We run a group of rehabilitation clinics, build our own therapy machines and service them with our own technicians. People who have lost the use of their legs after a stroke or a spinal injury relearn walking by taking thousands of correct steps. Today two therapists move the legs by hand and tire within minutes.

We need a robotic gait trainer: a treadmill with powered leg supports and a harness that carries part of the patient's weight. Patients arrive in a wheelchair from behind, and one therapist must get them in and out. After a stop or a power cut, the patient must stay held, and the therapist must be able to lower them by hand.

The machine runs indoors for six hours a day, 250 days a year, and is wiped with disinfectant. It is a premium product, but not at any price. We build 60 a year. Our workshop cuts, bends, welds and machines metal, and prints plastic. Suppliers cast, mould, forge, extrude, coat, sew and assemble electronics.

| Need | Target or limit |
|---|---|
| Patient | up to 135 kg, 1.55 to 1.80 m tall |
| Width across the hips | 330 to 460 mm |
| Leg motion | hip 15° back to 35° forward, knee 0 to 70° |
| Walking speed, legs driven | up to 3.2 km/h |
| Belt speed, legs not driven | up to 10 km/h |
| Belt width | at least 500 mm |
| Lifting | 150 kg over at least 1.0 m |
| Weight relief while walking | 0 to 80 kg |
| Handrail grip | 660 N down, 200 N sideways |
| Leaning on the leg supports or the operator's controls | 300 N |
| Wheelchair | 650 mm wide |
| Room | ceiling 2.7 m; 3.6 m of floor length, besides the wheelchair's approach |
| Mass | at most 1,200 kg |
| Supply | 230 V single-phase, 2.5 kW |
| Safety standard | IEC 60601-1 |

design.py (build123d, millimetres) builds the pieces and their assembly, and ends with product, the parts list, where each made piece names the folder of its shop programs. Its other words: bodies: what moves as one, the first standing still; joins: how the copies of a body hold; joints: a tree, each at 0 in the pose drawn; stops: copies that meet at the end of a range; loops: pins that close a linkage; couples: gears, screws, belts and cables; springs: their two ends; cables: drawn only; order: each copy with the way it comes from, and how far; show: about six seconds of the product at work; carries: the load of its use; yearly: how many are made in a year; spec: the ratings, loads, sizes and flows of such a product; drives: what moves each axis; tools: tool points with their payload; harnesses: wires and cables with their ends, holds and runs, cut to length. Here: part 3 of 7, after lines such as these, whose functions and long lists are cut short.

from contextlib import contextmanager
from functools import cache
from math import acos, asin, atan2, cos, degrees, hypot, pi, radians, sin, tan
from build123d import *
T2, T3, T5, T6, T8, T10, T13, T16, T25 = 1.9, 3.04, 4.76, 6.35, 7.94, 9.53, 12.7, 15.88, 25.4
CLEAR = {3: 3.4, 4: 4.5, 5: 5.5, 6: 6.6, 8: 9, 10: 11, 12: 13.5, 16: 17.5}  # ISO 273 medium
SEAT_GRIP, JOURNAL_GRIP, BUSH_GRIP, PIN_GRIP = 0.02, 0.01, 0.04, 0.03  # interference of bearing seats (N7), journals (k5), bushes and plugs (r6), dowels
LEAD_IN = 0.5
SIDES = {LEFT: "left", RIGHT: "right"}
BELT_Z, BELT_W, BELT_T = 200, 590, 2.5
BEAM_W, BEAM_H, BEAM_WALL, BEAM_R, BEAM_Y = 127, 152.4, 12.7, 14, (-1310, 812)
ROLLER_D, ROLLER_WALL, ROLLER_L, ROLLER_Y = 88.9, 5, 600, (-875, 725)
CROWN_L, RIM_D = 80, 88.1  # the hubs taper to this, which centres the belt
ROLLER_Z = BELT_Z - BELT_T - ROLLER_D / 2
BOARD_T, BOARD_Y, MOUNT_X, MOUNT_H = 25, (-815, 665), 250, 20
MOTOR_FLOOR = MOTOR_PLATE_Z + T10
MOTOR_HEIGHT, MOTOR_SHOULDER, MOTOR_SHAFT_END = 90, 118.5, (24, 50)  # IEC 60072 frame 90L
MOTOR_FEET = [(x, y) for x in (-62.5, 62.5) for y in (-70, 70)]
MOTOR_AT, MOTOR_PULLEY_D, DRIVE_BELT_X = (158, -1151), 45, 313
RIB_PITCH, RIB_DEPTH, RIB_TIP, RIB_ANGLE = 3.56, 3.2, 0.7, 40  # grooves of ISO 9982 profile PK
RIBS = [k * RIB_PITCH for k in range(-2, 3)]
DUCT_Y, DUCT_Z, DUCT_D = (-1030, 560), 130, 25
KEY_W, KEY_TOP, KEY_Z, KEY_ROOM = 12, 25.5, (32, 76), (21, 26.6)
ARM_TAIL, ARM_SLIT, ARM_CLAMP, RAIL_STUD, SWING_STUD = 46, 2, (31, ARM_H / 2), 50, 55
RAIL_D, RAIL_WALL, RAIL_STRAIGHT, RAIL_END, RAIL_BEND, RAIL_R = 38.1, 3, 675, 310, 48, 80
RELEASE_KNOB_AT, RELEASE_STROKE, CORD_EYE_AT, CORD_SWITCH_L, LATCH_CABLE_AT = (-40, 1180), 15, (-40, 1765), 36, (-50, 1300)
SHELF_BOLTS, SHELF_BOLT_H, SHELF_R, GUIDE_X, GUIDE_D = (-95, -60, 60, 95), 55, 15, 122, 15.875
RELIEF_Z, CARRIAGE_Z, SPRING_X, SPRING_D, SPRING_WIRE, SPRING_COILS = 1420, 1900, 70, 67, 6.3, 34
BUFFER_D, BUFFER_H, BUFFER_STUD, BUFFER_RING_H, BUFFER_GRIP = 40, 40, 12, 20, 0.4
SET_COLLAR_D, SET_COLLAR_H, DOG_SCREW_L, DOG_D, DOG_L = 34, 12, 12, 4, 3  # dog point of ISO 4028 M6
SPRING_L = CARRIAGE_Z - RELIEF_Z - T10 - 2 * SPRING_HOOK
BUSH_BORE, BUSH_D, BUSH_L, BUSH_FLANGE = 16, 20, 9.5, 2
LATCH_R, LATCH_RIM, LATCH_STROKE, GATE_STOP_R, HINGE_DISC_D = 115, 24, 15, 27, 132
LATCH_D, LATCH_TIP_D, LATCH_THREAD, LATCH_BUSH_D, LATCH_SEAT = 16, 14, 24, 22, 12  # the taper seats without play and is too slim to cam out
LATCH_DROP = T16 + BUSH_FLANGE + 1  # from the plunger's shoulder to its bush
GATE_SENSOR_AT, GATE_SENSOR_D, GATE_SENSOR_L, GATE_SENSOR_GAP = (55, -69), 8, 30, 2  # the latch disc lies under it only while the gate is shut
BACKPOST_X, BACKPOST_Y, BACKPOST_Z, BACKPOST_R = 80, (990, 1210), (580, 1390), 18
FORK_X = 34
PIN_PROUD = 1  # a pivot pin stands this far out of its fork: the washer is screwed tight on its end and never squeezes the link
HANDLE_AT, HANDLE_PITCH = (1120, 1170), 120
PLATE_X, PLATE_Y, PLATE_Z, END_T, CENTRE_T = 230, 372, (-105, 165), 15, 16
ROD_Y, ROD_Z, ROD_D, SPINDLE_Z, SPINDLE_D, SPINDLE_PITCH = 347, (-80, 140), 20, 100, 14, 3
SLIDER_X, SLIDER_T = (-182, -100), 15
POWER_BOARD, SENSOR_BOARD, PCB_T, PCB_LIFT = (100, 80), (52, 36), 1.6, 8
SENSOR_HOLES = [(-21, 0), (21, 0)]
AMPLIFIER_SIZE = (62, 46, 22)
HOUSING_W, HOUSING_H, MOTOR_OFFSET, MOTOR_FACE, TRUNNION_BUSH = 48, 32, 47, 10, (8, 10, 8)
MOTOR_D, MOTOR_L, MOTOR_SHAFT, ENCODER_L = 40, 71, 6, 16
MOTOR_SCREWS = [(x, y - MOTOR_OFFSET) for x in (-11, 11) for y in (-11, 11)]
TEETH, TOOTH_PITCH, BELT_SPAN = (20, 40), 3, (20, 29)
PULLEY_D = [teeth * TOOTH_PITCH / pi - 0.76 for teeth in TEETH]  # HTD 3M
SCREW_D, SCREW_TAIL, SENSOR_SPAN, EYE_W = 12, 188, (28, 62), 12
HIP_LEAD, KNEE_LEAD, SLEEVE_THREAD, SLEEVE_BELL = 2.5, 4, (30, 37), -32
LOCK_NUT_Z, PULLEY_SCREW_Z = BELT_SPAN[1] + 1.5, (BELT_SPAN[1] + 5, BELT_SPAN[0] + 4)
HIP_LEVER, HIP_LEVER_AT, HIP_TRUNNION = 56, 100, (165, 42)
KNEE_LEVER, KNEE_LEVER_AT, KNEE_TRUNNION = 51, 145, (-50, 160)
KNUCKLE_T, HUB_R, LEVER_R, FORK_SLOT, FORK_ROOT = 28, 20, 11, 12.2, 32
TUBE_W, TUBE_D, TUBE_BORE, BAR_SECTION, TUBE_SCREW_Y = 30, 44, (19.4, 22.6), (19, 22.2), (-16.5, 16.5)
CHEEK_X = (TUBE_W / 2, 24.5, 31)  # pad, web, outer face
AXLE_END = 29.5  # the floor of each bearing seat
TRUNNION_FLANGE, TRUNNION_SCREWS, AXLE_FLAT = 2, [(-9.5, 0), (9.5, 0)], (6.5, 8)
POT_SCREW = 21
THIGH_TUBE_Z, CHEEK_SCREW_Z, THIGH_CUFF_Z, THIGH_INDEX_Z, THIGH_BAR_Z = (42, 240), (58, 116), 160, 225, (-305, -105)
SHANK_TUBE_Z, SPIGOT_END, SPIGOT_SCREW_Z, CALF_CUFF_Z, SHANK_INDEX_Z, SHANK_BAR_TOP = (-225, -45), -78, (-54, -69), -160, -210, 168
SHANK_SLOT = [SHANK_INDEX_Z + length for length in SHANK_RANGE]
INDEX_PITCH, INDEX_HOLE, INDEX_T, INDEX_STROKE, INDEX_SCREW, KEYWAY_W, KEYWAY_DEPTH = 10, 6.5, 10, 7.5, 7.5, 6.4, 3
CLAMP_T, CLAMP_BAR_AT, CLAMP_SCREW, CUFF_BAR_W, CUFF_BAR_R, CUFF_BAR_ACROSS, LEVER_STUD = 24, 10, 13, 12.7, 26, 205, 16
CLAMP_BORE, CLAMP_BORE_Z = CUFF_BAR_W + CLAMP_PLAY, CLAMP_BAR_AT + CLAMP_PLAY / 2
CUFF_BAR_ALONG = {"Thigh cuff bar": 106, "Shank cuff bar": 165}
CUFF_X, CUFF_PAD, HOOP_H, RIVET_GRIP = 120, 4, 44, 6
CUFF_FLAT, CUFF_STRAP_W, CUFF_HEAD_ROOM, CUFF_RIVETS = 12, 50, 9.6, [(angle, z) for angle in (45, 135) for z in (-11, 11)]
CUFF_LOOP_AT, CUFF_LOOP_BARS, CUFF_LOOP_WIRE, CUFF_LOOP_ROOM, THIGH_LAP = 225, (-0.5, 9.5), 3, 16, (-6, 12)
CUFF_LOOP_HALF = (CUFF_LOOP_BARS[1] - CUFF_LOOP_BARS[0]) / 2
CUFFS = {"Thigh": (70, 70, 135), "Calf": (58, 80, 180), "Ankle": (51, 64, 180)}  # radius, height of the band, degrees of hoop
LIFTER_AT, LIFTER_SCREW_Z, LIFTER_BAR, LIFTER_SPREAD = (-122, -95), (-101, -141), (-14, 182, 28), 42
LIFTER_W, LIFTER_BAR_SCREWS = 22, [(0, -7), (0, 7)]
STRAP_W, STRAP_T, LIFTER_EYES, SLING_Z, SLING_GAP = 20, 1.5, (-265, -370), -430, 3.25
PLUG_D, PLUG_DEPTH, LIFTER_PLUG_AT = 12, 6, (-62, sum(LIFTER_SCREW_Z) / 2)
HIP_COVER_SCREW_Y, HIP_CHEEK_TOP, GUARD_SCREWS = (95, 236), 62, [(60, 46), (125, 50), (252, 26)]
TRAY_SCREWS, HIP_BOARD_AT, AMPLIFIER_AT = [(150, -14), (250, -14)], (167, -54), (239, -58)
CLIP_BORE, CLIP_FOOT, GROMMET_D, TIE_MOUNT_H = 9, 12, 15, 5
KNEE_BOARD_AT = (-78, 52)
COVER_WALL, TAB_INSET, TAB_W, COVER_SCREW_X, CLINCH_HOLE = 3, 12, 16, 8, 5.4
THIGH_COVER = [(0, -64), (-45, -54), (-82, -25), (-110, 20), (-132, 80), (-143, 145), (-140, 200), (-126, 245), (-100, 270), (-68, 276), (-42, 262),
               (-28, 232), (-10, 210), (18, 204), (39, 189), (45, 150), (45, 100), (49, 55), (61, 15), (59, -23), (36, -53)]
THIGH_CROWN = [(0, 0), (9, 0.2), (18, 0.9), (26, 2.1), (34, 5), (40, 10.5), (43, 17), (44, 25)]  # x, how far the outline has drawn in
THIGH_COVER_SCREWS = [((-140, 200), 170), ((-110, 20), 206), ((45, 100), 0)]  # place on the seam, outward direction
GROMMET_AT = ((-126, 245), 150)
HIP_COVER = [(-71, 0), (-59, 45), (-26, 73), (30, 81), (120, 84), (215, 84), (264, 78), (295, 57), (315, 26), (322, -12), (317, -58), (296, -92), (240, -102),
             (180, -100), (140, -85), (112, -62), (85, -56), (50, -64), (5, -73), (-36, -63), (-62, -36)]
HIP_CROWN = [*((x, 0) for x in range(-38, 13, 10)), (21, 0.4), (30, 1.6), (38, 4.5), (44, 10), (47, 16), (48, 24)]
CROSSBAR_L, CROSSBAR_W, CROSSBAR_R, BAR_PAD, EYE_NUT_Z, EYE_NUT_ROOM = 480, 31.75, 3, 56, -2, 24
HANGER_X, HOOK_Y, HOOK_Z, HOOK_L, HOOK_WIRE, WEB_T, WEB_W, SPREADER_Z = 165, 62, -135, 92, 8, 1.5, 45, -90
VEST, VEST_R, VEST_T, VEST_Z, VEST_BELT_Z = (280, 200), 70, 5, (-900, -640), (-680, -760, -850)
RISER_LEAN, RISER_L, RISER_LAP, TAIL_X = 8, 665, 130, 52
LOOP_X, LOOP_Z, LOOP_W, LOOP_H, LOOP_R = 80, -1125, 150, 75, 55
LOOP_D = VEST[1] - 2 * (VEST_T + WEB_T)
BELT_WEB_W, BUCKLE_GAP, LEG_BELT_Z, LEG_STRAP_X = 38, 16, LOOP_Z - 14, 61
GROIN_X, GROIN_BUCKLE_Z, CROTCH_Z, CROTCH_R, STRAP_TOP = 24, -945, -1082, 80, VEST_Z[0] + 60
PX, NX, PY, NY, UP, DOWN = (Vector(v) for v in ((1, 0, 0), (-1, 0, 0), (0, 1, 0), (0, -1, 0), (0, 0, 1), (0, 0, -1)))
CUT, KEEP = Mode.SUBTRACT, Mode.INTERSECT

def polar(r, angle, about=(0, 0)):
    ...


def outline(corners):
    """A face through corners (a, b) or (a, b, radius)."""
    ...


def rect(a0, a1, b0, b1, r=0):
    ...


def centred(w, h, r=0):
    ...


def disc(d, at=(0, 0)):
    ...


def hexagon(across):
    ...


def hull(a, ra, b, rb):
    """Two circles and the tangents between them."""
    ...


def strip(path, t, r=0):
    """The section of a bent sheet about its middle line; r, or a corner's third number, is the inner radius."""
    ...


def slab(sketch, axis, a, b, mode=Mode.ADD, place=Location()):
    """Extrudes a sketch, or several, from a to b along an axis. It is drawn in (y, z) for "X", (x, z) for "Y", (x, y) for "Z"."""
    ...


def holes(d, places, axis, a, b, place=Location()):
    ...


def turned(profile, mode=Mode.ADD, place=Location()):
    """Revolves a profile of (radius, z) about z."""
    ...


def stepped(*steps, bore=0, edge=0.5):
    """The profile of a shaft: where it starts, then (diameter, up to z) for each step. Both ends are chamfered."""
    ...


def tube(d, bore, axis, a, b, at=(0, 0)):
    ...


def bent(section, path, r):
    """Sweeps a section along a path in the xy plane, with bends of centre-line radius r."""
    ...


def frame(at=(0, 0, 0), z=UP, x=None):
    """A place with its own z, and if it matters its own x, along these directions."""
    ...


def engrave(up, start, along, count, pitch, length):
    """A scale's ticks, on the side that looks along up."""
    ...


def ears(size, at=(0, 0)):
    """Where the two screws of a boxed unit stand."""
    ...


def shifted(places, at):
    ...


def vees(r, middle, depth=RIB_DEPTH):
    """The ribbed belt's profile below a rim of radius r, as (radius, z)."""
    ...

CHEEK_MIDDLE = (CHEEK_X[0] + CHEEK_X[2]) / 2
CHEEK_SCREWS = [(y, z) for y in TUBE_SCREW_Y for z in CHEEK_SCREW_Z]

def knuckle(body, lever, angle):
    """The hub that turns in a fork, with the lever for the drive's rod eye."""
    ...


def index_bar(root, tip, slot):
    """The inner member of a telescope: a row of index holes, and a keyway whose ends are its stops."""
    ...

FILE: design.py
def make_knee_knuckle():
    shoulder = SHANK_TUBE_Z[1]
    with BuildPart() as knee:
        slab(centred(*BAR_SECTION), "Z", SPIGOT_END, shoulder)
        knuckle([(HUB_R, 0), (-HUB_R, 0), (-HUB_R, shoulder), (HUB_R, shoulder)], KNEE_LEVER, KNEE_LEVER_AT)
        fillet(knee.edges().filter_by(Axis.X).sort_by_distance((0, -HUB_R, -8))[0], 7)
        holes(6.5, [(s * (BAR_SECTION[1] / 2 + 2), shoulder + 1) for s in SIDES], "X", -KNUCKLE_T, KNUCKLE_T)  # reliefs, so that the tube seats
        holes(6, [(0, z) for z in SPIGOT_SCREW_Z], "Y", -HUB_R, HUB_R)
    return knee.part


def make_joint_axle():
    with BuildPart() as axle:
        turned(stepped(-AXLE_END, (15, AXLE_END)))
        holes(6, [(0, 0)], "Z", AXLE_END - 16, AXLE_END)  # takes the potentiometer's shaft
        slab(centred(20, AXLE_FLAT[1]), "Y", AXLE_FLAT[0], 10, CUT)
    return axle.part


def leg_tube(span, rows, index):
    """An extruded section whose thick front and rear walls take the screws."""
    slab(centred(TUBE_W, TUBE_D, 1.5), "Z", *span)
    slab(centred(*TUBE_BORE, 0.4), "Z", *span, CUT)
    holes(5, [(y, z) for y in TUBE_SCREW_Y for z in (*rows, index + INDEX_SCREW)], "X", -TUBE_W, TUBE_W)
    holes(INDEX_HOLE, [(0, index)], "X", -TUBE_W, TUBE_W)
    holes(6, [(0, index)], "Y", 0, TUBE_D)


def make_thigh_tube():
    with BuildPart() as thigh:
        leg_tube(THIGH_TUBE_Z, (*CHEEK_SCREW_Z, THIGH_CUFF_Z + CLAMP_SCREW), THIGH_INDEX_Z)
    return thigh.part


def make_shank_tube():
    with BuildPart() as shank:
        leg_tube(SHANK_TUBE_Z, (CALF_CUFF_Z + CLAMP_SCREW,), SHANK_INDEX_Z)
        holes(CLEAR[6], [(0, z) for z in SPIGOT_SCREW_Z], "Y", 0, TUBE_D)
        holes(5, [(0, z) for z in LIFTER_SCREW_Z], "Y", -TUBE_D, 0)
    return shank.part


def make_shank_bar():
    with BuildPart() as bar:
        index_bar(0, SHANK_BAR_TOP, SHANK_SLOT)
        slab(rect(-TUBE_D / 2, TUBE_D / 2, -13, 21, 2), "X", -TUBE_W / 2, TUBE_W / 2)
        fillet([e for e in bar.edges().filter_by(Axis.X) if abs(e.center().Z - 21) < 0.1 and abs(e.length - BAR_SECTION[0]) < 0.1], 3.5)
        holes(5, [(y, CLAMP_SCREW) for y in TUBE_SCREW_Y], "X", -TUBE_W, TUBE_W)
        holes(PLUG_D, [(0, 0)], "Y", -TUBE_D, TUBE_D)
    return bar.part


def make_index_block():
    with BuildPart() as block:
        slab(centred(TUBE_D, 26, 2), "Z", 0, INDEX_T)
        holes(12, [(0, 0)], "Z", 0, INDEX_T)
        holes(CLEAR[5], [(x, INDEX_SCREW) for x in TUBE_SCREW_Y], "Z", 0, INDEX_T)
    return block.part


def clamp_block(low, high):
    slab(rect(-TUBE_D / 2, TUBE_D / 2, low, high, 2), "Z", 0, CLAMP_T)
    slab(Pos(0, CLAMP_BORE_Z) * centred(CLAMP_BORE, CLAMP_BORE), "X", -TUBE_D, TUBE_D, CUT)
    holes(6, [(0, 0)], "Z", CLAMP_BAR_AT, CLAMP_T)


def make_bar_clamp():
    screws = [(x, CLAMP_SCREW) for x in TUBE_SCREW_Y]
    with BuildPart() as clamp:
        clamp_block(-13, 21)
        holes(CLEAR[5], screws, "Z", 0, CLAMP_T)
        holes(9, screws, "Z", 16, CLAMP_T)
    return clamp.part


CUFF_SCREWS = [(0, -CLAMP_SCREW), (0, CLAMP_SCREW)]


def make_cuff_clamp():
    with BuildPart() as clamp:
        clamp_block(-19, 19)
        holes(5, CUFF_SCREWS, "Z", 0, CLAMP_T)
    return clamp.part


def cuff_bar_path(name):
    return [(CUFF_BAR_ALONG[name], 0), (0, 0), (0, CUFF_BAR_ACROSS)]


def cuff_bar_scales(name):
    first, pitch = CUFF_BAR_R + 8, 5
    return [(way * first + UP * CUFF_BAR_W / 2, way, (leg - first) // pitch, pitch, CUFF_BAR_W + 2) for way, leg in ((PX, CUFF_BAR_ALONG[name]), (PY, CUFF_BAR_ACROSS))]


def cuff_bar(name):
    with BuildPart() as bar:
        bent(centred(CUFF_BAR_W, CUFF_BAR_W), cuff_bar_path(name), CUFF_BAR_R)
        chamfer([edge for axis in (Axis.X, Axis.Y) for edge in bar.faces().sort_by(axis)[-1].edges()], 0.3)
        for scale in cuff_bar_scales(name):
            engrave(UP, *scale)
    return bar.part


def make_thigh_cuff_bar():
    return cuff_bar("Thigh cuff bar")


def make_shank_cuff_bar():
    return cuff_bar("Shank cuff bar")


def on_flat(angle, r, along=0):
    """A cuff has a short flat at every 45 degrees, counted from the leg's outer side round its back."""
    return polar(along, angle + 90, polar(r, angle))


def round_limb(r, t, first, last, room=0):
    """The corners of a layer's middle line, from one flat to another; room lengthens the flat under the steel loop."""
    step = 45 if last > first else -45
    angles = [a + step / 2 for a in range(first, last, step)]
    return [(*polar(r / cos(pi / 8), a), r - t / 2 - CUFF_FLAT - room * (abs(a % 360 - CUFF_LOOP_AT) < 45)) for a in angles]


def rivet_places(r):
    return [frame((*polar(r + T5, angle), z), (*polar(1, angle), 0), UP) for angle, z in CUFF_RIVETS]


def cuff_holes(r, screw, rivet):
    holes(screw, CUFF_SCREWS, "Y", 0, 2 * r)
    for place in rivet_places(r):
        holes(rivet, [(0, 0)], "Z", -15, 1, place)


def hoop(size):
    """The shell behind the leg; the thigh's ends short, so that only cloth passes between the thighs."""
    r, _, end = CUFFS[size]
    mid = r + T5 / 2
    with BuildPart() as shell:
        slab(strip([on_flat(0, mid, -12), *round_limb(mid, T5, 0, end), on_flat(end, mid, 12)], T5), "Z", -HOOP_H / 2, HOOP_H / 2)
        cuff_holes(r, CLEAR[5], 4.2)
    return shell.part


def cuff_strap(size):
    """Closes a shank cuff: sewn to the tab of a steel loop, it runs right round the leg, through the loop, and back on to its hook-and-loop fastener."""
    r, (sewn, free) = CUFFS[size][0], CUFF_LOOP_BARS
    mid, turn, end = r - STRAP_T / 2, (CUFF_LOOP_WIRE + STRAP_T) / 2, CUFF_LOOP_AT + 90
    top = mid + 2 * turn
    under = [on_flat(CUFF_LOOP_AT, mid, sewn - 3), *round_limb(mid, STRAP_T, CUFF_LOOP_AT, CUFF_LOOP_AT - 360, CUFF_LOOP_ROOM), on_flat(CUFF_LOOP_AT, mid, free - turn)]
    over = [on_flat(CUFF_LOOP_AT, top, free - turn), *round_limb(top, STRAP_T, CUFF_LOOP_AT, end, CUFF_LOOP_ROOM), on_flat(end, top, 16)]
    with BuildPart() as webbing:
        slab(strip(under + over, STRAP_T, CUFF_LOOP_WIRE / 2), "Z", -CUFF_STRAP_W / 2, CUFF_STRAP_W / 2)
        cuff_holes(r, CUFF_HEAD_ROOM, 4.2)
    return webbing.part


def cuff_fastener(size, ends=(CUFF_LOOP_BARS[1] + 1.7, 4)):
    """Loop tape sewn on the strap and hook tape sewn under its tail, pressed together: 10 N on each cm2."""
    mid, end = CUFFS[size][0] + CUFF_LOOP_WIRE / 2, CUFF_LOOP_AT + 90
    path = [on_flat(CUFF_LOOP_AT, mid, ends[0]), *round_limb(mid, CUFF_LOOP_WIRE, CUFF_LOOP_AT, end, CUFF_LOOP_ROOM), on_flat(end, mid, ends[1])]
    with BuildPart() as tapes:
        slab(strip(path, CUFF_LOOP_WIRE), "Z", -CUFF_STRAP_W / 2, CUFF_STRAP_W / 2)
    return tapes.part


def band(size):
    """The wipe-clean pad that lines the strap, with the heads of screws and rivets sunk in it. It parts where the strap closes."""
    r, h, _ = CUFFS[size]
    mid = r - STRAP_T - CUFF_PAD / 2
    with BuildPart() as padding:
        slab(strip([on_flat(CUFF_LOOP_AT, mid, 0.5), *round_limb(mid, CUFF_PAD, CUFF_LOOP_AT, CUFF_LOOP_AT + 360), on_flat(CUFF_LOOP_AT, mid, -0.5)], CUFF_PAD), "Z", -h / 2, h / 2)
        cuff_holes(r, CUFF_HEAD_ROOM, 7.5)
    return padding.part


def make_thigh_hoop():
    return hoop("Thigh")


def make_calf_hoop():
    return hoop("Calf")


def make_ankle_hoop():
    return hoop("Ankle")


def make_thigh_band():
    return band("Thigh")


def make_calf_band():
    return band("Calf")


def make_ankle_band():
    return band("Ankle")


def make_thigh_strap():
    """It runs right round the thigh and laps on to its hook-and-loop fastener, with no steel near the groin: 65 cm2 hold 1300 N on the cuff"""
    mid = CUFFS["Thigh"][0] - STRAP_T / 2
    top, last, end = mid + CUFF_LOOP_WIRE + STRAP_T, CUFF_LOOP_AT + 315, CUFF_LOOP_AT + 90
    under = [on_flat(CUFF_LOOP_AT, mid, THIGH_LAP[0]), *round_limb(mid, STRAP_T, CUFF_LOOP_AT, last, CUFF_LOOP_ROOM)]
    rise = (*on_flat(last, mid, top / sin(pi / 4) - mid), mid - CUFF_FLAT - CUFF_LOOP_ROOM)
    over = [*round_limb(top, STRAP_T, CUFF_LOOP_AT, end, CUFF_LOOP_ROOM), on_flat(end, top, 16)]
    with BuildPart() as webbing:
        slab(strip([*under, rise, *over], STRAP_T), "Z", -CUFF_STRAP_W / 2, CUFF_STRAP_W / 2)
        cuff_holes(CUFFS["Thigh"][0], CUFF_HEAD_ROOM, 4.2)
    return webbing.part


def make_calf_strap():
    return cuff_strap("Calf")


def make_ankle_strap():
    return cuff_strap("Ankle")


def make_thigh_fastener():
    return cuff_fastener("Thigh", THIGH_LAP)


def make_calf_fastener():
    return cuff_fastener("Calf")


def make_ankle_fastener():
    return cuff_fastener("Ankle")


def make_lifter_arm():
    root, (tip, z), (top, low) = -TUBE_D / 2, LIFTER_AT, LIFTER_SCREW_Z
    with BuildPart() as arm:
        slab(outline([(root, low - 6), (root, top + 6), (root - 7, top + 6), (root - 7, top - 9, 3.5), (tip + 22, top - 9, 10), (tip + 14, z + 13, 3), (tip, z + 13), (tip, low + 9, 24),
                      (root - 7, low + 9, 3.5), (root - 7, low - 6)]), "X", -LIFTER_W / 2, LIFTER_W / 2)
        holes(PLUG_D, [LIFTER_PLUG_AT], "X", -LIFTER_W, LIFTER_W)
        holes(CLEAR[5], [(0, z) for z in LIFTER_SCREW_Z], "Y", root - 7, root)
        holes(5, shifted(LIFTER_BAR_SCREWS, (0, z)), "Y", tip, tip + 30)
    return arm.part


def make_lifter_bar():
    start, end, h = LIFTER_BAR
    with BuildPart() as bar:
        slab(rect(start, end, -h / 2, h / 2, 3), "Z", -T6 / 2, T6 / 2)
        slab(hull((28, 0), 4, (end - 12, 0), 4), "Z", -T6, T6, CUT)
        holes(CLEAR[5], LIFTER_BAR_SCREWS, "Z", -T6, T6)
    return bar.part


def make_lifter_strap():
    """From the buckle over the lifter bar, down through the spring's eye and back; about the bar's middle."""
    y, top, low = (T6 + STRAP_T) / 2, LIFTER_BAR[2] / 2 + STRAP_T, LIFTER_EYES[0] - LIFTER_AT[1] - 2 - STRAP_T / 2
    with BuildPart() as strap:
        slab(strip([(-y, -45), (-y, top), (y, top), (y, low), (-y, low), (-y, -46)], STRAP_T, 2), "X", -STRAP_W / 2, STRAP_W / 2)
    return strap.part


def make_foot_sling():
    """Under the forefoot, with a loop through each spring's lower eye; about the height of those eyes."""
    gap, top, low = SLING_GAP, 2 + STRAP_T / 2, SLING_Z - LIFTER_EYES[1]
    half = [(LIFTER_SPREAD - gap, low, 24), (LIFTER_SPREAD - gap, top), (LIFTER_SPREAD + gap, top), (LIFTER_SPREAD - gap + 2, -24)]
    with BuildPart() as sling:
        slab(strip([(-x, *rest) for x, *rest in reversed(half)] + half, STRAP_T, STRAP_T), "Y", -25, 25)
        slab([outline([(s * STRAP_W / 2, 10), (s * STRAP_W / 2, -12), (s * 25, -32), (s * 25, 10)]) for s in SIDES], "X", -60, 60, CUT)
    return sling.part


def make_heel_strap():
    """Keeps the sling from sliding off the toes."""
    x = LIFTER_SPREAD - SLING_GAP + STRAP_T
    with BuildPart() as strap:
        slab(strip([(-x, -20), (-x, 185), (x, 185), (x, -20)], STRAP_T, 34), "Z", -26 - STRAP_W, -26)
    return strap.part


def loose_end(w, seam, tip):
    with BuildPart() as webbing:
        slab(strip([(0, seam / 2), (0, -seam / 2 - 3), tip], WEB_T, 20), "X", -w / 2, w / 2)
    return webbing.part


def make_lifter_tail():
    return loose_end(STRAP_W, 16, (-35, -130))


def make_hip_tray():
    with BuildPart() as tray:
        slab(outline([(138, -4, 5), (138, -70, 10), (180, -88, 10), (284, -86, 10), (284, -4, 5)]), "X", -T6 / 2, T6 / 2)
        holes(CLEAR[4], TRAY_SCREWS, "X", -T6, T6)
        holes(4, ears(AMPLIFIER_SIZE, AMPLIFIER_AT), "X", -T6, T6)
        holes(3, shifted(SENSOR_HOLES, HIP_BOARD_AT), "X", -T6, T6)
    return tray.part


def make_hip_guard():
    """Closes the hip cover toward the patient, over the screw, the pulleys and the belt."""
    with BuildPart() as guard:
        slab(outline([(284, -3, 3), (284, 59, 10), (258, 74, 30), (215, 79, 100), (120, 79, 100), (20, 75, 100), (-26, 67, 30), (-52, 44, 5), (-32, 24, 3), (-16, 39, 20), (40, 39, 10),
                      (40, 5, 3), (68, 5, 3), (68, -3, 3)]), "X", -T2 / 2, T2 / 2)
        holes(30, [HIP_TRUNNION], "X", -T2, T2)
        holes(CLEAR[4], GUARD_SCREWS, "X", -T2, T2)
    return guard.part


def on_seam(at, angle):
    """A place on the thigh cover's seam, with z pointing outward."""
    return frame((0, *at), (0, *polar(1, angle)))


KNEE_BOARD_HOLES = shifted([(b, a) for a, b in SENSOR_HOLES], KNEE_BOARD_AT)


def make_cover_carrier():
    """Carries the knee's sensor board; three tabs reach across to take the cover screws."""
    x, tab = -CHEEK_X[2] - T3 / 2, -TAB_INSET - T3 / 2
    with BuildPart() as carrier:
        slab(outline([(23, 50, 4), (23, 124, 4), (-72, 124, 10), (-92, 226, 6), (-112, 226, 6), (-120, 150, 20), (-112, 85, 20), (-82, 14, 5), (-60, 14, 8), (-48, 50, 8)]), "X", x - T3 / 2, x + T3 / 2)
        for at, angle in THIGH_COVER_SCREWS:
            slab(strip([(x, tab - 22), (x, tab), (COVER_SCREW_X + 7, tab)], T3, 4), "Y", -TAB_W / 2, TAB_W / 2, place=on_seam(at, angle))
            holes(CLINCH_HOLE, [(s * COVER_SCREW_X, 0) for s in SIDES], "Z", tab - T3, 0, on_seam(at, angle))
        holes(CLEAR[5], CHEEK_SCREWS, "X", x - T3, x + T3)
        holes(3, KNEE_BOARD_HOLES, "X", x - T3, x + T3)
    return carrier.part


def pillow(points, crown, wall=0):
    """A cover's body: its side view, lofted along x and drawn in toward the outer face. With wall, the room inside."""
    ring = [Vector(p) for p in points]
    inward = 1 if sum(a.cross(b).Z for a, b in zip(ring, ring[1:] + ring[:1])) > 0 else -1
    ring = [p + UP.cross(ring[(k + 1) % len(ring)] - ring[k - 1]).normalized() * (wall * inward) for k, p in enumerate(ring)]
    (y0, y1), (z0, z1) = ((min(v), max(v)) for v in ([p.X for p in ring], [p.Y for p in ring]))
    knots = [0]
    for a, b in zip(points, points[1:] + points[:1]):
        knots.append(knots[-1] + hypot(b[0] - a[0], b[1] - a[1]))
    first, last, sections = crown[0][0], crown[-1][0], []
    for x, drawn_in in crown:
        x -= wall * (0.3 + 0.7 * (x - first) / (last - first))
        spots = [Vector(x, p.X + drawn_in * (y0 + y1 - 2 * p.X) / (y1 - y0), p.Y + drawn_in * (z0 + z1 - 2 * p.Y) / (z1 - z0)) for p in ring]
        sections.append(Wire([Edge.make_spline(spots, periodic=True, parameters=knots)]))
    return Solid.make_loft(sections)


def dome(r, height, wall=0, mode=Mode.ADD):
    """The round swelling over a joint."""
    turned([(0, 12), (r - wall, 12), (r - wall - 1, height - wall - 9, 12 - wall), (r - 28, height - wall, 30), (0, height - wall)], mode, frame(z=PX))


def dimple(height):
    """Marks the joint's axis for the therapist."""
    turned([(0, height - 1.4), (4, height - 1.4), (9, height + 0.5), (0, height + 0.5)], CUT, frame(z=PX))


@cache
def thigh_shell(outer):
    """Half a thigh cover, on the +x side of its seam. The covers are sintered; in larger numbers they are formed from ABS sheet"""
    side_x, top = THIGH_CROWN[-1][0], 53 if outer else 47
    with BuildPart() as shell:
        add(pillow(THIGH_COVER, THIGH_CROWN))
        dome(58 if outer else 52, top)
        if outer:
            turned([(0, side_x - 2), (17, side_x - 2), (12, side_x + 2.5), (0, side_x + 2.5)], place=frame((0, 0, THIGH_CUFF_Z), PX))
        else:  # the long swelling beside the motor
            loft([Plane.YZ.offset(side_x + rise) * hull((-74, 95), r - 3, (-80, 175), r) for rise, r in ((-2, 27), (3, 23), (5, 17))])
        add(pillow(THIGH_COVER, THIGH_CROWN, COVER_WALL), mode=CUT)
        if outer:
            dome(58, top, COVER_WALL, CUT)
        dimple(top)
        for at, angle in THIGH_COVER_SCREWS:
            screw = [(COVER_SCREW_X, 0)]
            slab(disc(13, screw[0]), "Z", -TAB_INSET, -1.5, place=on_seam(at, angle))
            holes(CLEAR[4], screw, "Z", -TAB_INSET, 3, on_seam(at, angle))
            holes(10, screw, "Z", -1, 3, on_seam(at, angle))
        holes(GROMMET_D, [(0, 0)], "Z", -8, 4, on_seam(*GROMMET_AT))
        gap = TUBE_W / 2 + 1.5
        slab([rect(-26, 80, -80, 24, 4), rect(-TUBE_D / 2 - 1.5, TUBE_D / 2 + 1.5, 180, 260)], "X", -1, gap, CUT)  # shank and thigh tube
        slab(rect(-TUBE_D / 2 - 1.5, 40, THIGH_INDEX_Z - 15, 260), "X", -1, 60, CUT)
        slab([hull((x, -104), 1.25, (x, -66), 1.25) for x in (5, 12, 19)], "Z", 255, 285, CUT)  # vents
        if outer:
            holes(11, [(0, THIGH_CUFF_Z)], "X", 30, 60)
            holes(CUFF_BAR_W + 7, [(TUBE_W / 2 + CLAMP_BAR_AT, THIGH_CUFF_Z)], "Y", 25, 60)
    return shell.part


def mirrored(shape):
    with BuildPart() as other:
        add(shape)
        mirror(about=Plane.YZ, mode=Mode.REPLACE)
    return other.part

def make_left_outer_cover():
    return thigh_shell(True)


def make_left_inner_cover():
    return mirrored(thigh_shell(False))


def make_right_outer_cover():
    return mirrored(thigh_shell(True))


def make_right_inner_cover():
    return thigh_shell(False)


HIP_COVER_SCREWS, HIP_SCREW_SEAT = [(-CHEEK_MIDDLE, y) for y in HIP_COVER_SCREW_Y], 79


@cache
def make_left_hip_cover():
    """Cut away in front where the thigh swings; its rear shoulder leaves a finger's room beside the handwheel's handle."""
    with BuildPart() as shell:
        add(pillow(HIP_COVER, HIP_CROWN))
        dome(64, 58)
        add(pillow(HIP_COVER, HIP_CROWN, COVER_WALL), mode=CUT)
        dome(64, 58, COVER_WALL, CUT)
        dimple(58)
        slab(outline([(-50, 20), (43, 20, 14), (43, -45, 20), (20, -62, 6), (20, -90), (-50, -90)]), "Y", -90, 0, CUT)
        slab(rect(-50, 20, -10, 72, 8), "Z", -90, -40, CUT)
        slab([disc(13, at) for at in HIP_COVER_SCREWS], "Z", HIP_CHEEK_TOP, HIP_SCREW_SEAT + 2)
        holes(CLEAR[4], HIP_COVER_SCREWS, "Z", HIP_CHEEK_TOP, 90)
        holes(9, HIP_COVER_SCREWS, "Z", HIP_SCREW_SEAT, 90)
    return shell.part


def make_right_hip_cover():
    return mirrored(make_left_hip_cover())


# ---------------------------------------------------------------- crossbar and harness
LOOP_GAP = (HOOK_WIRE + WEB_T) / 2
# A webbing's end, round a snap hook's bar and back on itself
SEWN_EYE = [(-LOOP_GAP, -LOOP_GAP, 3.2), (LOOP_GAP, -LOOP_GAP, 3.2), (LOOP_GAP, 2.5, 3.2), (WEB_T + 0.02 - LOOP_GAP, 10.5, 3.2), (WEB_T + 0.02 - LOOP_GAP, 36, 0)]


def make_crossbar():
    half = CROSSBAR_W / 2
    with BuildPart() as bar:
        slab(centred(CROSSBAR_W, CROSSBAR_W, CROSSBAR_R), "X", -CROSSBAR_L / 2, CROSSBAR_L / 2)
        holes(CLEAR[10], [(0, 0)], "Z", -half, half)
        holes(EYE_NUT_ROOM, [(0, 0)], "Z", -half, EYE_NUT_Z)  # the eye's nut is sunk, away from the patient's head
        holes(5, [(s * HANGER_X, 0) for s in SIDES], "Z", half - 15, half)
    return bar.part


def make_crossbar_pad():
    half = CROSSBAR_W / 2
    with BuildPart() as foam:
        slab(centred(BAR_PAD, BAR_PAD, 14), "X", -CROSSBAR_L / 2, CROSSBAR_L / 2)
        slab(outline([(half, half, CROSSBAR_R), (-half, half, CROSSBAR_R), (-half, -13), (-27, -30), (27, -30), (half, -13)]), "X", -CROSSBAR_L, CROSSBAR_L, CUT)
        holes(30, [(0, 0)], "Z", 0, BAR_PAD)
    return foam.part


def waist(narrow_from, wide_from):
    """Gathers a webbing's end to the width of a snap hook."""
    far = narrow_from + 10 * (narrow_from - wide_from)
    slab([outline([(s * 9, far), (s * 9, narrow_from), (s * WEB_W / 2, wide_from), (s * WEB_W / 2, far)]) for s in SIDES], "Y", -150, 150, CUT)


_over = (CROSSBAR_W + WEB_T) / 2
HANGER_PATH = [(_over, _over, CROSSBAR_R), (_over, -CROSSBAR_W / 2), (HOOK_Y - LOOP_GAP, SPREADER_Z + 14), *((HOOK_Y + y, HOOK_Z + z, r) for y, z, r in SEWN_EYE)]


def make_hanger():
    """It lies over the crossbar, under the pad; its screw only keeps it from wandering."""
    with BuildPart() as webbing:
        slab(strip([(-y, *rest) for y, *rest in reversed(HANGER_PATH)] + HANGER_PATH, WEB_T, WEB_T), "X", -WEB_W / 2, WEB_W / 2)
        waist(HOOK_Z + 16, HOOK_Z + 38)
        holes(CLEAR[5], [(0, 0)], "Z", 0, 30)
        holes(CLEAR[5], [(0, SPREADER_Z)], "Y", -HOOK_Y, HOOK_Y)
    return webbing.part


SPREADER_D, SPREADER_L = 19.05, 2 * (HOOK_Y - LOOP_GAP) - WEB_T


def make_spreader():
    with BuildPart() as bar:
        slab(disc(SPREADER_D), "Y", -SPREADER_L / 2, SPREADER_L / 2)
        for s in SIDES:
            holes(5, [(0, 0)], "Y", s * (SPREADER_L / 2 - 16), s * SPREADER_L / 2)
    return bar.part


RISER_OUT = (VEST[1] + WEB_T) / 2 - HOOK_Y
RISER_SLANT = [(RISER_OUT, -440), (LOOP_GAP, -RISER_LAP - 10)]


def make_riser():
    """From its snap hook down on to the vest; y points away from the patient."""
    with BuildPart() as webbing:
        slab(strip([(RISER_OUT, -RISER_L), *((*at, 30) for at in RISER_SLANT), *((-y, -z, r) for y, z, r in SEWN_EYE[:-1]), (-SEWN_EYE[-1][0], -RISER_LAP)], WEB_T, WEB_T), "X", -WEB_W / 2, WEB_W / 2)
        waist(-10, -45)
    return webbing.part


def girth(w, d, r, t, gap, height):
    """A band round the body, w by d outside, open in front."""
    x, y = (w - t) / 2, (d - t) / 2
    with BuildPart() as cloth:
        slab(strip([(-gap / 2, -y), (-x, -y), (-x, y), (x, y), (x, -y), (gap / 2, -y)], t, r - t), "Z", -height / 2, height / 2)
    return cloth.part


def make_vest():
    return girth(*VEST, VEST_R, VEST_T, BUCKLE_GAP, VEST_Z[1] - VEST_Z[0])


def make_vest_belt():
    return girth(VEST[0] + 4 * WEB_T, VEST[1] + 4 * WEB_T, VEST_R + 2 * WEB_T, WEB_T, BUCKLE_GAP, BELT_WEB_W)


def make_belt_tail():
    return loose_end(BELT_WEB_W, BELT_WEB_W, (-12, -220))


def make_leg_loop():
    """The padding; the leg belt and its buckle close it."""
    return girth(LOOP_W, LOOP_D, LOOP_R, VEST_T, 1, LOOP_H)


def make_leg_belt():
    return girth(LOOP_W + 2 * WEB_T, LOOP_D + 3 * WEB_T, LOOP_R - 10, WEB_T, BUCKLE_GAP, BELT_WEB_W)


def hanging_strap(w, low):
    with BuildPart() as webbing:
        slab(rect(-w / 2, w / 2, low, STRAP_TOP), "Y", -WEB_T / 2, WEB_T / 2)
    return webbing.part


def make_leg_strap():
    return hanging_strap(25, LOOP_Z + 10)


def make_groin_tab():
    return hanging_strap(BELT_WEB_W, GROIN_BUCKLE_Z + BUCKLE_GAP / 2)


def make_groin_strap():
    """Carries the patient: from the vest's back under the crotch to a buckle below its front."""
    y = (LOOP_D + WEB_T) / 2
    with BuildPart() as webbing:
        slab(strip([(y, STRAP_TOP), (y, CROTCH_Z), (-y, CROTCH_Z), (-y, GROIN_BUCKLE_Z - BUCKLE_GAP / 2)], WEB_T, CROTCH_R), "X", -BELT_WEB_W / 2, BELT_WEB_W / 2)
    return webbing.part


def make_groin_pad():
    y, low = (LOOP_D - VEST_T) / 2, CROTCH_Z + (WEB_T + VEST_T) / 2
    with BuildPart() as padding:
        slab(strip([(y, low + 95), (y, low), (-y, low), (-y, low + 95)], VEST_T, CROTCH_R - VEST_T), "X", 1 - GROIN_X, GROIN_X - 1)
    return padding.part


# ---------------------------------------------------------------- standard parts
KEYS = {3: 2.5, 4: 3, 5: 4, 6: 5, 8: 6, 10: 8, 12: 10, 16: 14}


def shank(d, length):
    return [(0, -length), (0.4 * d, -length), (d / 2, 0.1 * d - length)]


def make_cap_screw(d, length):
    r = {3: 5.5, 4: 7, 5: 8.5, 6: 10, 8: 13, 10: 16, 12: 18, 16: 24}[d] / 2
    with BuildPart() as screw:
        turned([*shank(d, length), (d / 2, 0), (r, 0), (r, 0.9 * d), (0.9 * r, d), (0, d)])
        slab(hexagon(KEYS[d]), "Z", 0.45 * d, d, CUT)
    return screw.part


def make_button_screw(d, length):
    r, h = {3: 5.7, 4: 7.6, 5: 9.5, 6: 10.5, 8: 14, 10: 17.5}[d] / 2, 0.55 * d
    with BuildPart() as screw:
        turned([*shank(d, length), (d / 2, 0), (r, 0), (r, 0.15 * h), (0.9 * r, 0.4 * h), (0.42 * r, h), (0, h)])
        slab(hexagon(0.6 * d), "Z", 0.4 * h, h, CUT)
    return screw.part


def make_countersunk_screw(d, length):
    with BuildPart() as screw:
        turned([*shank(d, length), (d / 2, -0.62 * d), (1.12 * d, 0), (0, 0)])
        slab(hexagon(0.62 * d), "Z", -0.44 * d, 0, CUT)
    return screw.part


def make_set_screw(d, length):
    with BuildPart() as screw:
        turned([*shank(d, length), (d / 2, 0), (0, 0)])
        slab(hexagon(d / 2), "Z", -d / 2, 0, CUT)
    return screw.part


def make_dog_point_screw():
    with BuildPart() as screw:
        turned(stepped(-DOG_SCREW_L, (DOG_D, DOG_L - DOG_SCREW_L), (6, 0), edge=0.3))
        slab(hexagon(3), "Z", -3, 0, CUT)
    return screw.part


def make_dowel(d, length):
    with BuildPart() as pin:
        turned(stepped(0, (d, length), edge=0.4))
    return pin.part


def make_earth_stud():
    with BuildPart() as stud:
        turned([*shank(4, 8), (2, 0), (4.5, 0), (4.5, 1), (3.5, 1), (3.5, 5), (0, 5)])
        slab(hexagon(KEYS[4]), "Z", 2.8, 5, CUT)
    return stud.part


NUTS = {4: (7, 3.2, 5), 8: (13, 6.8, 9.2), 10: (16, 8.4, 11.4), 16: (24, 14.8, 19.6)}  # across flats, height of the hexagon, height with the insert


def make_lock_nut(d):
    across, h, top = NUTS[d]
    with BuildPart() as nut:
        slab(hexagon(across), "Z", 0, h)
        turned([(0, h), (0.47 * across, h), (0.4 * across, top), (0, top)])
        holes(d, [(0, 0)], "Z", 0, 2 * h)
    return nut.part


def make_thin_nut(d):
    with BuildPart() as nut:
        slab(hexagon(NUTS[d][0]), "Z", 0, d / 2)
        holes(d, [(0, 0)], "Z", 0, d / 2)
    return nut.part


def make_clinch_nut(d):
    return lathe_part(-0.9, (CLINCH_HOLE, 0), (7.9, 2), bore=d, edge=0.1)


def make_panel_earth_screw():
    return make_button_screw(5, 12)


def make_hood_earth_screw():
    return make_button_screw(6, 12)


def ring(bore, d, width):
    with BuildPart() as part:
        tube(d, bore, "Z", 0, width)
    return part.part


BEARINGS = {"4202": (15, 35, 14), "6200": (10, 30, 9), "6204": (20, 47, 14), "7904": (20, 37, 9)}


def make_inner_ring(number):
    bore, d, width = BEARINGS[number]
    return ring(bore, bore + 0.32 * (d - bore), width)


def make_outer_ring(number):
    bore, d, width = BEARINGS[number]
    return ring(bore + 0.32 * (d - bore) + 0.1, d, width)


def make_shim():
    return ring(15, 20, 1.5)


def make_pin_washer():
    return ring(8.4, 24, 2)


def make_wave_washer():
    """Takes up the scatter of a fork's plates."""
    return ring(BUSH_BORE + 0.2, 22, PIN_PROUD)


def make_slide_bush():
    return ring(ROD_D + 0.06, 23 + BUSH_GRIP, SLIDER_T)


def make_spindle_bush():
    return ring(10.06, 14 + BUSH_GRIP, END_T)


def make_trunnion_bush():
    bore, d, length = TRUNNION_BUSH
    return lathe_part(-length, (d + BUSH_GRIP, 0), bore=bore, edge=0.3)


def make_stop_collar():
    with BuildPart() as collar:
        tube(SET_COLLAR_D, GUIDE_D, "Z", 0, SET_COLLAR_H)
        holes(6, [(0, SET_COLLAR_H / 2)], "Y", -20, 0)
    return collar.part


def lathe_part(*steps, **more):
    with BuildPart() as part:
        turned(stepped(*steps, **more))
    return part.part


def make_flanged_bush():
    return lathe_part(-BUSH_L, (BUSH_D + BUSH_GRIP, 0), (27, BUSH_FLANGE), bore=BUSH_BORE + 0.02, edge=0.3)


HINGE_GRIP = 20


def make_hinge_bolt():
    with BuildPart() as bolt:
        turned(stepped(-18, (12, 0), (BUSH_BORE - 0.03, HINGE_GRIP), (24, HINGE_GRIP + 11)))
        slab(hexagon(8), "Z", HINGE_GRIP + 5, HINGE_GRIP + 11, CUT)
    return bolt.part


def make_rivet():
    with BuildPart() as rivet:
        turned([(0, -RIVET_GRIP - 2.4), (3.5, -RIVET_GRIP - 2.4, 2.3), (3.5, -RIVET_GRIP), (2, -RIVET_GRIP), (2, 0), (3.5, 0), (3.5, 2.4, 2.3), (0, 2.4)])
    return rivet.part


def pillar(d, across, length, stud):
    with BuildPart() as part:
        slab(hexagon(across), "Z", 0, length)
        slab(disc(d), "Z", -stud, 0)
        holes(d, [(0, 0)], "Z", length - 2.2 * d, length)
    return part.part


def make_board_pillar():
    return pillar(3, 5.5, PCB_LIFT, 3)


COVER_PILLAR = BACKPOST_X - T2 - FORK_X - T10


def make_cover_pillar():
    return pillar(6, 10, COVER_PILLAR, 9)


def make_levelling_foot():
    with BuildPart() as foot:
        turned([(0, 0), (40, 0), (40, 8), (14, 13), (8, 13), (8, 74), (0, 74)])
    return foot.part


def make_rubber_mount():
    with BuildPart() as mount:
        turned(stepped(-10, (8, 0), (40, MOUNT_H)))
        holes(8, [(0, 0)], "Z", MOUNT_H - 12, MOUNT_H)
    return mount.part


def make_rubber_buffer():
    return lathe_part(-BUFFER_STUD, (8, 0), (BUFFER_D, BUFFER_H))


def make_buffer_ring():
    return ring(GUIDE_D - BUFFER_GRIP, SET_COLLAR_D, BUFFER_RING_H)


def eye_bolt(d, length):
    with BuildPart() as bolt:
        turned(stepped(-length, (d, 0), (2.5 * d, 0.75 * d)))
        with Locations(Pos(0, 0, 2.25 * d) * Rot(90, 0, 0)):
            Torus(1.75 * d, d / 2)
    return bolt.part


def make_eye_bolt():
    return eye_bolt(8, 9)


def make_rope_eye():
    return eye_bolt(10, 30)


def make_ball_knob():
    with BuildPart() as knob:
        turned(stepped(-15, (8, 0), (13, 22)))
        with Locations((0, 0, 33)):
            Sphere(16)
    return knob.part


def make_release_bush():
    with BuildPart() as bush:
        slab(disc(12), "Z", -28, 0)
        slab(hexagon(17), "Z", 0, 6)
        holes(6.1, [(0, 0)], "Z", -28, 6)
        holes(9, [(0, 0)], "Z", -28, RELEASE_STROKE - 24)
    return bush.part


def make_release_knob():
    with BuildPart() as knob:
        turned(stepped(-27, (8.8, -24), (6, 6), (13, 22)))
        with Locations((0, 0, 33)):
            Sphere(16)
    return knob.part


def make_cord_switch():
    with BuildPart() as switch:
        slab(disc(18), "Z", -CORD_SWITCH_L, 0)
        slab(hexagon(22), "Z", 0, 4)
    return switch.part


def make_cord_toggle():
    with BuildPart() as toggle:
        slab(disc(6), "Z", 4, 11)
        with Locations(Pos(0, 0, 18) * Rot(90, 0, 0)):
            Torus(7.5, 2)
    return toggle.part


def clamp_lever(d, stud, shoulder, reach):
    """The stud's tip is the origin; the handle points along x."""
    with BuildPart() as lever:
        turned(stepped(0, (d, stud), (shoulder, stud + 4), (d + 9, stud + 22), edge=0.6))
        slab(outline([(0, stud + 10), (16, stud + 15, 10), (reach, stud + 23, 2), (reach, stud + 30, 3), (14, stud + 23, 10), (0, stud + 21)]), "Y", -4.5, 4.5)
    return lever.part


def make_clamp_lever():
    return clamp_lever(6, LEVER_STUD, 10, 48)


def make_long_lever():
    return clamp_lever(6, 2 * LEVER_STUD, 14, 48)


def make_rail_lever():
    return clamp_lever(8, RAIL_STUD, 15, 65)


def make_swing_lever():
    return clamp_lever(10, SWING_STUD, 24, 108)


def make_stop_key():
    with BuildPart() as key:
        slab(hull((0, KEY_Z[0]), (KEY_W + PIN_GRIP) / 2, (0, KEY_Z[1]), (KEY_W + PIN_GRIP) / 2), "Y", -KEY_TOP, KEY_W - KEY_TOP)
    return key.part


def make_wing_knob():
    with BuildPart() as knob:
        turned(stepped(0, (6, LEVER_STUD), (13, LEVER_STUD + 12), edge=0.4))
        slab(centred(34, 8, 3.9), "Z", LEVER_STUD + 5, LEVER_STUD + 19)
    return knob.part


def make_plunger_body():
    with BuildPart() as body:
        slab(disc(12), "Z", -INDEX_T, 0)
        slab(hexagon(14), "Z", 0, 12)
        holes(6.1, [(0, 0)], "Z", -INDEX_T, 12)
        holes(9, [(0, 0)], "Z", -INDEX_T, INDEX_STROKE - 6)
    return body.part


def make_plunger_pin():
    return lathe_part(-21.5, (6, -8), (8.8, -6), (6, 12), (13, 20), (24, 29), edge=1)


def make_latch_body():
    with BuildPart() as body:
        slab(disc(LATCH_THREAD), "Z", -17, 0)
        slab(hexagon(27), "Z", 0, 26)
        holes(10.1, [(0, 0)], "Z", -17, 26)
        holes(LATCH_D + 0.04, [(0, 0)], "Z", -17, LATCH_STROKE + 6)
    return body.part


def make_latch_pin():
    with BuildPart() as pin:
        turned([(0, -LATCH_DROP - LATCH_SEAT), (LATCH_TIP_D / 2, -LATCH_DROP - LATCH_SEAT), (LATCH_D / 2, -LATCH_DROP), (LATCH_D / 2, 6), (0, 6)])
        turned(stepped(0, (10, 26), (22, 38), (40, 52), edge=2))
    return pin.part


def make_latch_bush():
    r = (LATCH_BUSH_D + BUSH_GRIP) / 2
    with BuildPart() as bush:
        turned([(LATCH_TIP_D / 2, -LATCH_SEAT), (r - LEAD_IN, -LATCH_SEAT), (r, LEAD_IN - LATCH_SEAT), (r, 0), (LATCH_D / 2, 0)])
    return bush.part


def make_gate_sensor():
    return lathe_part(0, (GATE_SENSOR_D, GATE_SENSOR_L))


def make_handwheel():
    with BuildPart() as wheel:
        turned(stepped(0, (26, 22)))
        slab(centred(84, 16, 2), "Z", 12, 20)
        turned([(36, 8, 5), (50, 8, 6), (50, 26, 6), (36, 26, 5)])
        turned(stepped(16, (10, 32), (16, 76), edge=3), place=Pos(33, 0))
        holes(10, [(0, 0)], "Z", 0, 22)
        holes(6, [(0, 6)], "Y", 0, 14)
    return wheel.part


def make_bow_handle():
    half = HANDLE_PITCH / 2
    with BuildPart() as handle:
        slab(strip([(-half, 0), (-half, 38), (half, 38), (half, 0)], 12, 8), "Y", -9, 9)
        holes(6, [(-half, 0), (half, 0)], "Z", 0, 14)
    return handle.part


def make_rail_plug():
    return lathe_part(-14, (RAIL_D - 2 * RAIL_WALL + BUSH_GRIP, 0), (RAIL_D, 4), edge=1.5)


def make_blanking_plug():
    return lathe_part(-PLUG_DEPTH, (PLUG_D + BUSH_GRIP, 0), (16, 1.5))


def grommet(hole, wall, bore):
    return lathe_part(-wall - 2, (hole + 5, -wall), (hole, 0), (hole + 5, 2), bore=bore, edge=1)


def make_cover_grommet():
    return grommet(GROMMET_D, COVER_WALL + 1, CLIP_BORE)


def make_wall_grommet():
    return grommet(DUCT_D, T8, 20)


def make_duct_grommet():
    return grommet(DUCT_D, BEAM_WALL, 20)


def make_tie_mount():
    """The cable lies along x, over the bridge."""
    with BuildPart() as mount:
        slab(centred(19, 19, 2), "Z", 0, 1.5)
        slab(centred(10, 6), "Z", 1.5, TIE_MOUNT_H)
        slab(rect(-3, 3, 1.5, 3.5), "Y", -4, 4, CUT)
    return mount.part


def make_cable_clip():
    """A P-clip about its cable, which runs along y."""
    with BuildPart() as clip:
        slab(disc(CLIP_BORE + 2), "Y", -5, 5)
        slab(rect(0, CLIP_FOOT + 5, -5, 5), "Z", -CLIP_BORE / 2 - 1, -CLIP_BORE / 2 + 1)
        holes(CLIP_BORE, [(0, 0)], "Y", -5, 5)
        holes(CLEAR[4], [(CLIP_FOOT, 0)], "Z", -CLIP_BORE, 0)
    return clip.part


def make_snap_hook():
    """Its upper bar is the origin."""
    with BuildPart() as hook:
        sweep(Plane.YZ * disc(HOOK_WIRE), Plane.XZ * outline([(-13, 0, 5), (-19, -20, 30), (-19, 20 - HOOK_L, 30), (-13, -HOOK_L, 5), (13, -HOOK_L, 5), (19, 20 - HOOK_L, 30), (19, -20, 30), (13, 0, 5)]).outer_wire())
        slab(disc(11, (19, 0)), "Z", -58, -34)
    return hook.part


def make_strap_loop():
    """About the middle between its bars, which stand along z."""
    with BuildPart() as loop:
        sweep(disc(CUFF_LOOP_WIRE, (0, CUFF_LOOP_HALF)), Plane.YZ * centred(2 * CUFF_LOOP_HALF, CUFF_STRAP_W + 7, 3).outer_wire())
    return loop.part


def make_loop_tab():
    """Moulded round one bar of the loop, and sewn flat on to the strap."""
    under = -CUFF_LOOP_WIRE / 2
    with BuildPart() as tab:
        slab(Pos(0, -CUFF_LOOP_HALF) * outline([(-2, -2), (-2, 2, 1.5), (2.5, 2, 1.5), (2.5, -2), (0, -5), (0, -18), (under, -18), (under, -3)]), "Z", -CUFF_STRAP_W / 2, CUFF_STRAP_W / 2)
        holes(CUFF_LOOP_WIRE + 0.05, [(0, -CUFF_LOOP_HALF)], "Z", -CUFF_STRAP_W, CUFF_STRAP_W)
    return tab.part


def make_ladder_buckle():
    with BuildPart() as buckle:
        slab(centred(STRAP_W + 7, T6 + 2 * STRAP_T + 5, 2), "Z", -16, 16)
        slab(centred(STRAP_W, T6 + 2 * STRAP_T), "Z", -16, 16, CUT)
        slab([rect(-9, 9, z, z + 8) for z in (-11, 3)], "Y", -20, 20, CUT)
    return buckle.part


def make_strap_adjuster():
    with BuildPart() as buckle:
        slab(centred(WEB_W + 11, 48, 7), "Y", -3.5, 3.5)
        slab(centred(WEB_W, WEB_T), "Z", -24, 24, CUT)
        slab([rect(-WEB_W / 2, WEB_W / 2, z, z + 15, 2) for z in (-18, 3)], "Y", -4, 4, CUT)
    return buckle.part


def make_vest_buckle():
    with BuildPart() as buckle:
        slab(centred(64, 46, 6), "Y", -8, WEB_T + 1.5)
        slab([disc(18, (0, s * 27)) for s in SIDES], "Y", -8, 8, CUT)
        slab([rect(s * 8, s * 35, -19, 19) for s in SIDES], "Y", 0, WEB_T, CUT)
    return buckle.part


def make_lifter_spring():
    """A close-wound spring with a strap eye at each end; the upper eye's bar is the origin."""
    length, pitch = LIFTER_EYES[0] - LIFTER_EYES[1], 4
    coils = [(r, -16 - pitch * (k + step)) for k in range(18) for r, step in ((9, 0), (11, 0.35), (11, 0.65))]
    with BuildPart() as spring:
        turned([(0, -16), *coils, (9, -88), (0, -88)])
        slab(outline([(-14, 2, 3), (14, 2, 3), (14, -9, 3), (6, -18), (-6, -18), (-14, -9, 3)]), "Y", -1, 1)
        slab(rect(-11, 11, -7, -2), "Y", -1, 1, CUT)
        slab(outline([(-14, -length - 2, 3), (14, -length - 2, 3), (14, 9 - length, 3), (6, 19 - length), (-6, 19 - length), (-14, 9 - length, 3)]), "X", -1, 1)
        slab(rect(-11, 11, 2 - length, 7 - length), "X", -1, 1, CUT)
    return spring.part


def make_relief_spring():
    return ring(SPRING_D - 2 * SPRING_WIRE, SPRING_D, SPRING_L)


# ---------------------------------------------------------------- bought drives and units
def belt(a, da, b, db, t, axis, span):
    """Without its teeth; "wound" in the order stands for slipped over the pulleys"""
    with BuildPart() as loop:
        slab(hull(a, da / 2 + t, b, db / 2 + t), axis, *span)
        slab(hull(a, da / 2, b, db / 2), axis, *span, CUT)
    return loop.part


MOTOR_AXIS = (MOTOR_AT[1], MOTOR_FLOOR + T13 + MOTOR_HEIGHT)


def make_running_belt():
    return belt((ROLLER_Y[0], 0), ROLLER_D, (ROLLER_Y[1], 0), ROLLER_D, BELT_T, "X", (-BELT_W / 2, BELT_W / 2))


def make_ribbed_belt():
    half, line = len(RIBS) * RIB_PITCH / 2, Plane.YZ * hull((ROLLER_Y[0], ROLLER_Z), RIM_D / 2, MOTOR_AXIS, MOTOR_PULLEY_D / 2).outer_wire()
    section = outline([(2.5, half), (2.5, -half), (0, -half), *vees(0, 0, 2.4), (0, half)])
    with BuildPart() as loop:
        sweep(Plane(line @ 0, (line % 0).cross(PX), -(line % 0)) * section, line)
    return loop.part


def make_toothed_belt():
    return belt((0, 0), PULLEY_D[1], (0, -MOTOR_OFFSET), PULLEY_D[0], 1.2, "Z", BELT_SPAN)


def make_belt_motor():
    """About the middle between its feet; encoder and fan are under the cowl, the terminal box is at the side."""
    d, face = MOTOR_SHAFT_END[0], MOTOR_SHOULDER
    with BuildPart() as motor:
        turned([(0, -250), (72, -250), (88, -235), (88, -90), (76, -90), (76, 85), (84, 85), (84, face - 12), (40, face), (0, face)], place=frame((0, 0, MOTOR_HEIGHT), PX))
        slab(centred(155, 170, 8), "Z", 0, 10)
        slab(centred(155, 80), "Z", 10, 30)
        slab(rect(-50, 50, MOTOR_HEIGHT - 45, MOTOR_HEIGHT + 45, 6), "Y", -140, -55)
        holes(10, MOTOR_FEET, "Z", 0, 10)
        holes(20, MOTOR_FEET, "Z", 10, 2 * MOTOR_HEIGHT)
        holes(d + 0.1, [(0, MOTOR_HEIGHT)], "X", -100, face)
    return motor.part


def make_belt_motor_shaft():
    d, length = MOTOR_SHAFT_END
    with BuildPart() as shaft:
        turned(stepped(-99, (d, MOTOR_SHOULDER + length)))
        slab(rect(8, 15, -4, 4), "Z", MOTOR_SHOULDER + 5, MOTOR_SHOULDER + length - 5)  # key DIN 6885 8 x 7
    return shaft.part


def make_ribbed_pulley():
    r, bore = MOTOR_PULLEY_D / 2, MOTOR_SHAFT_END[0] / 2
    with BuildPart() as pulley:
        turned([(bore, -26), (r, -26), *vees(r, 0), (r, 12), (bore, 12)])
        slab(rect(8, 15.3, -4, 4), "Z", -26, 12, CUT)
        holes(6, [(0, -17)], "Y", 0, 30)
    return pulley.part


def make_drive_motor():
    with BuildPart() as motor:
        turned(stepped(-MOTOR_L - ENCODER_L, (32, -MOTOR_L), (MOTOR_D, 0), (15, 2)))
        holes(MOTOR_SHAFT + 0.1, [(0, 0)], "Z", -MOTOR_L, 2)
        holes(3, shifted(MOTOR_SCREWS, (0, MOTOR_OFFSET)), "Z", -6, 0)
    return motor.part


def make_drive_rotor():
    with BuildPart() as shaft:
        turned(stepped(1 - MOTOR_L, (MOTOR_SHAFT, 27)))
        slab(rect(-3, 3, -3, -2.5), "Z", 15, 27, CUT)
    return shaft.part


def pulley_teeth(k):
    holes(1.9, [polar(PULLEY_D[k] / 2 - 0.3, 360 * tooth / TEETH[k]) for tooth in range(TEETH[k])], "Z", BELT_SPAN[0] - 0.5, BELT_SPAN[1] + 0.5)


def make_motor_pulley():
    with BuildPart() as pulley:
        turned(stepped(BELT_SPAN[0] - 1.7, (23, BELT_SPAN[0] - 0.5), (PULLEY_D[0], BELT_SPAN[1] + 0.5), (23, BELT_SPAN[1] + 2), (14, BELT_SPAN[1] + 8), bore=MOTOR_SHAFT, edge=0.3))
        pulley_teeth(0)
        holes(3, [(0, PULLEY_SCREW_Z[0])], "Y", -10, 0)
    return pulley.part


def make_nut_pulley():
    with BuildPart() as pulley:
        turned(stepped(HOUSING_H / 2, (25, BELT_SPAN[0] - 0.5), (PULLEY_D[1], BELT_SPAN[1] + 0.5), (30, LOCK_NUT_Z), bore=20, edge=0.3))
        pulley_teeth(1)
        holes(4, [(0, PULLEY_SCREW_Z[1])], "Y", 0, 20)
    return pulley.part


def make_bearing_nut():
    with BuildPart() as nut:
        turned(stepped(0, (32, 6), bore=20, edge=1))
        slab([Rot(0, 0, 90 * k) * rect(14, 17, -2, 2) for k in range(4)], "Z", 0, 6, CUT)
    return nut.part


def ball_nut():
    return lathe_part(SLEEVE_BELL - 28, (26, SLEEVE_BELL), (20, SLEEVE_BELL + 9), bore=SCREW_D + 0.1)


def ball_screw():
    """About the centre of its rod eye."""
    return lathe_part(SENSOR_SPAN[1] - 11, (8, SENSOR_SPAN[1]), (SCREW_D, SCREW_TAIL))


make_hip_ball_nut = make_knee_ball_nut = ball_nut
make_hip_ball_screw = make_knee_ball_screw = ball_screw


def make_force_sensor():
    low, high = SENSOR_SPAN
    with BuildPart() as sensor:
        turned(stepped(low, (15, low + 8), (20, high - 8), (15, high)))
        holes(8, [(0, 0)], "Z", low, low + 13)
        holes(8, [(0, 0)], "Z", high - 13, high)
    return sensor.part


def make_rod_end():
    """Its flat sides in the fork keep the ball screw from turning."""
    with BuildPart() as eye:
        slab(disc(22), "X", -EYE_W / 2, EYE_W / 2)
        slab(disc(8), "Z", 8, SENSOR_SPAN[0] + 11)
        holes(8.04, [(0, 0)], "X", -EYE_W, EYE_W)
    return eye.part


def make_potentiometer():
    with BuildPart() as case:
        slab(centred(2 * POT_SCREW + 8, 22, 8), "Z", 0, 2)
        slab(disc(21), "Z", 2, 13)
        holes(6.1, [(0, 0)], "Z", 0, 10)
        holes(CLEAR[3], [(s * POT_SCREW, 0) for s in SIDES], "Z", 0, 2)
    return case.part


def make_potentiometer_shaft():
    return lathe_part(-15, (5.96, 9.5))


def make_guide_shaft():
    return lathe_part(-PLATE_X, (ROD_D, PLATE_X))
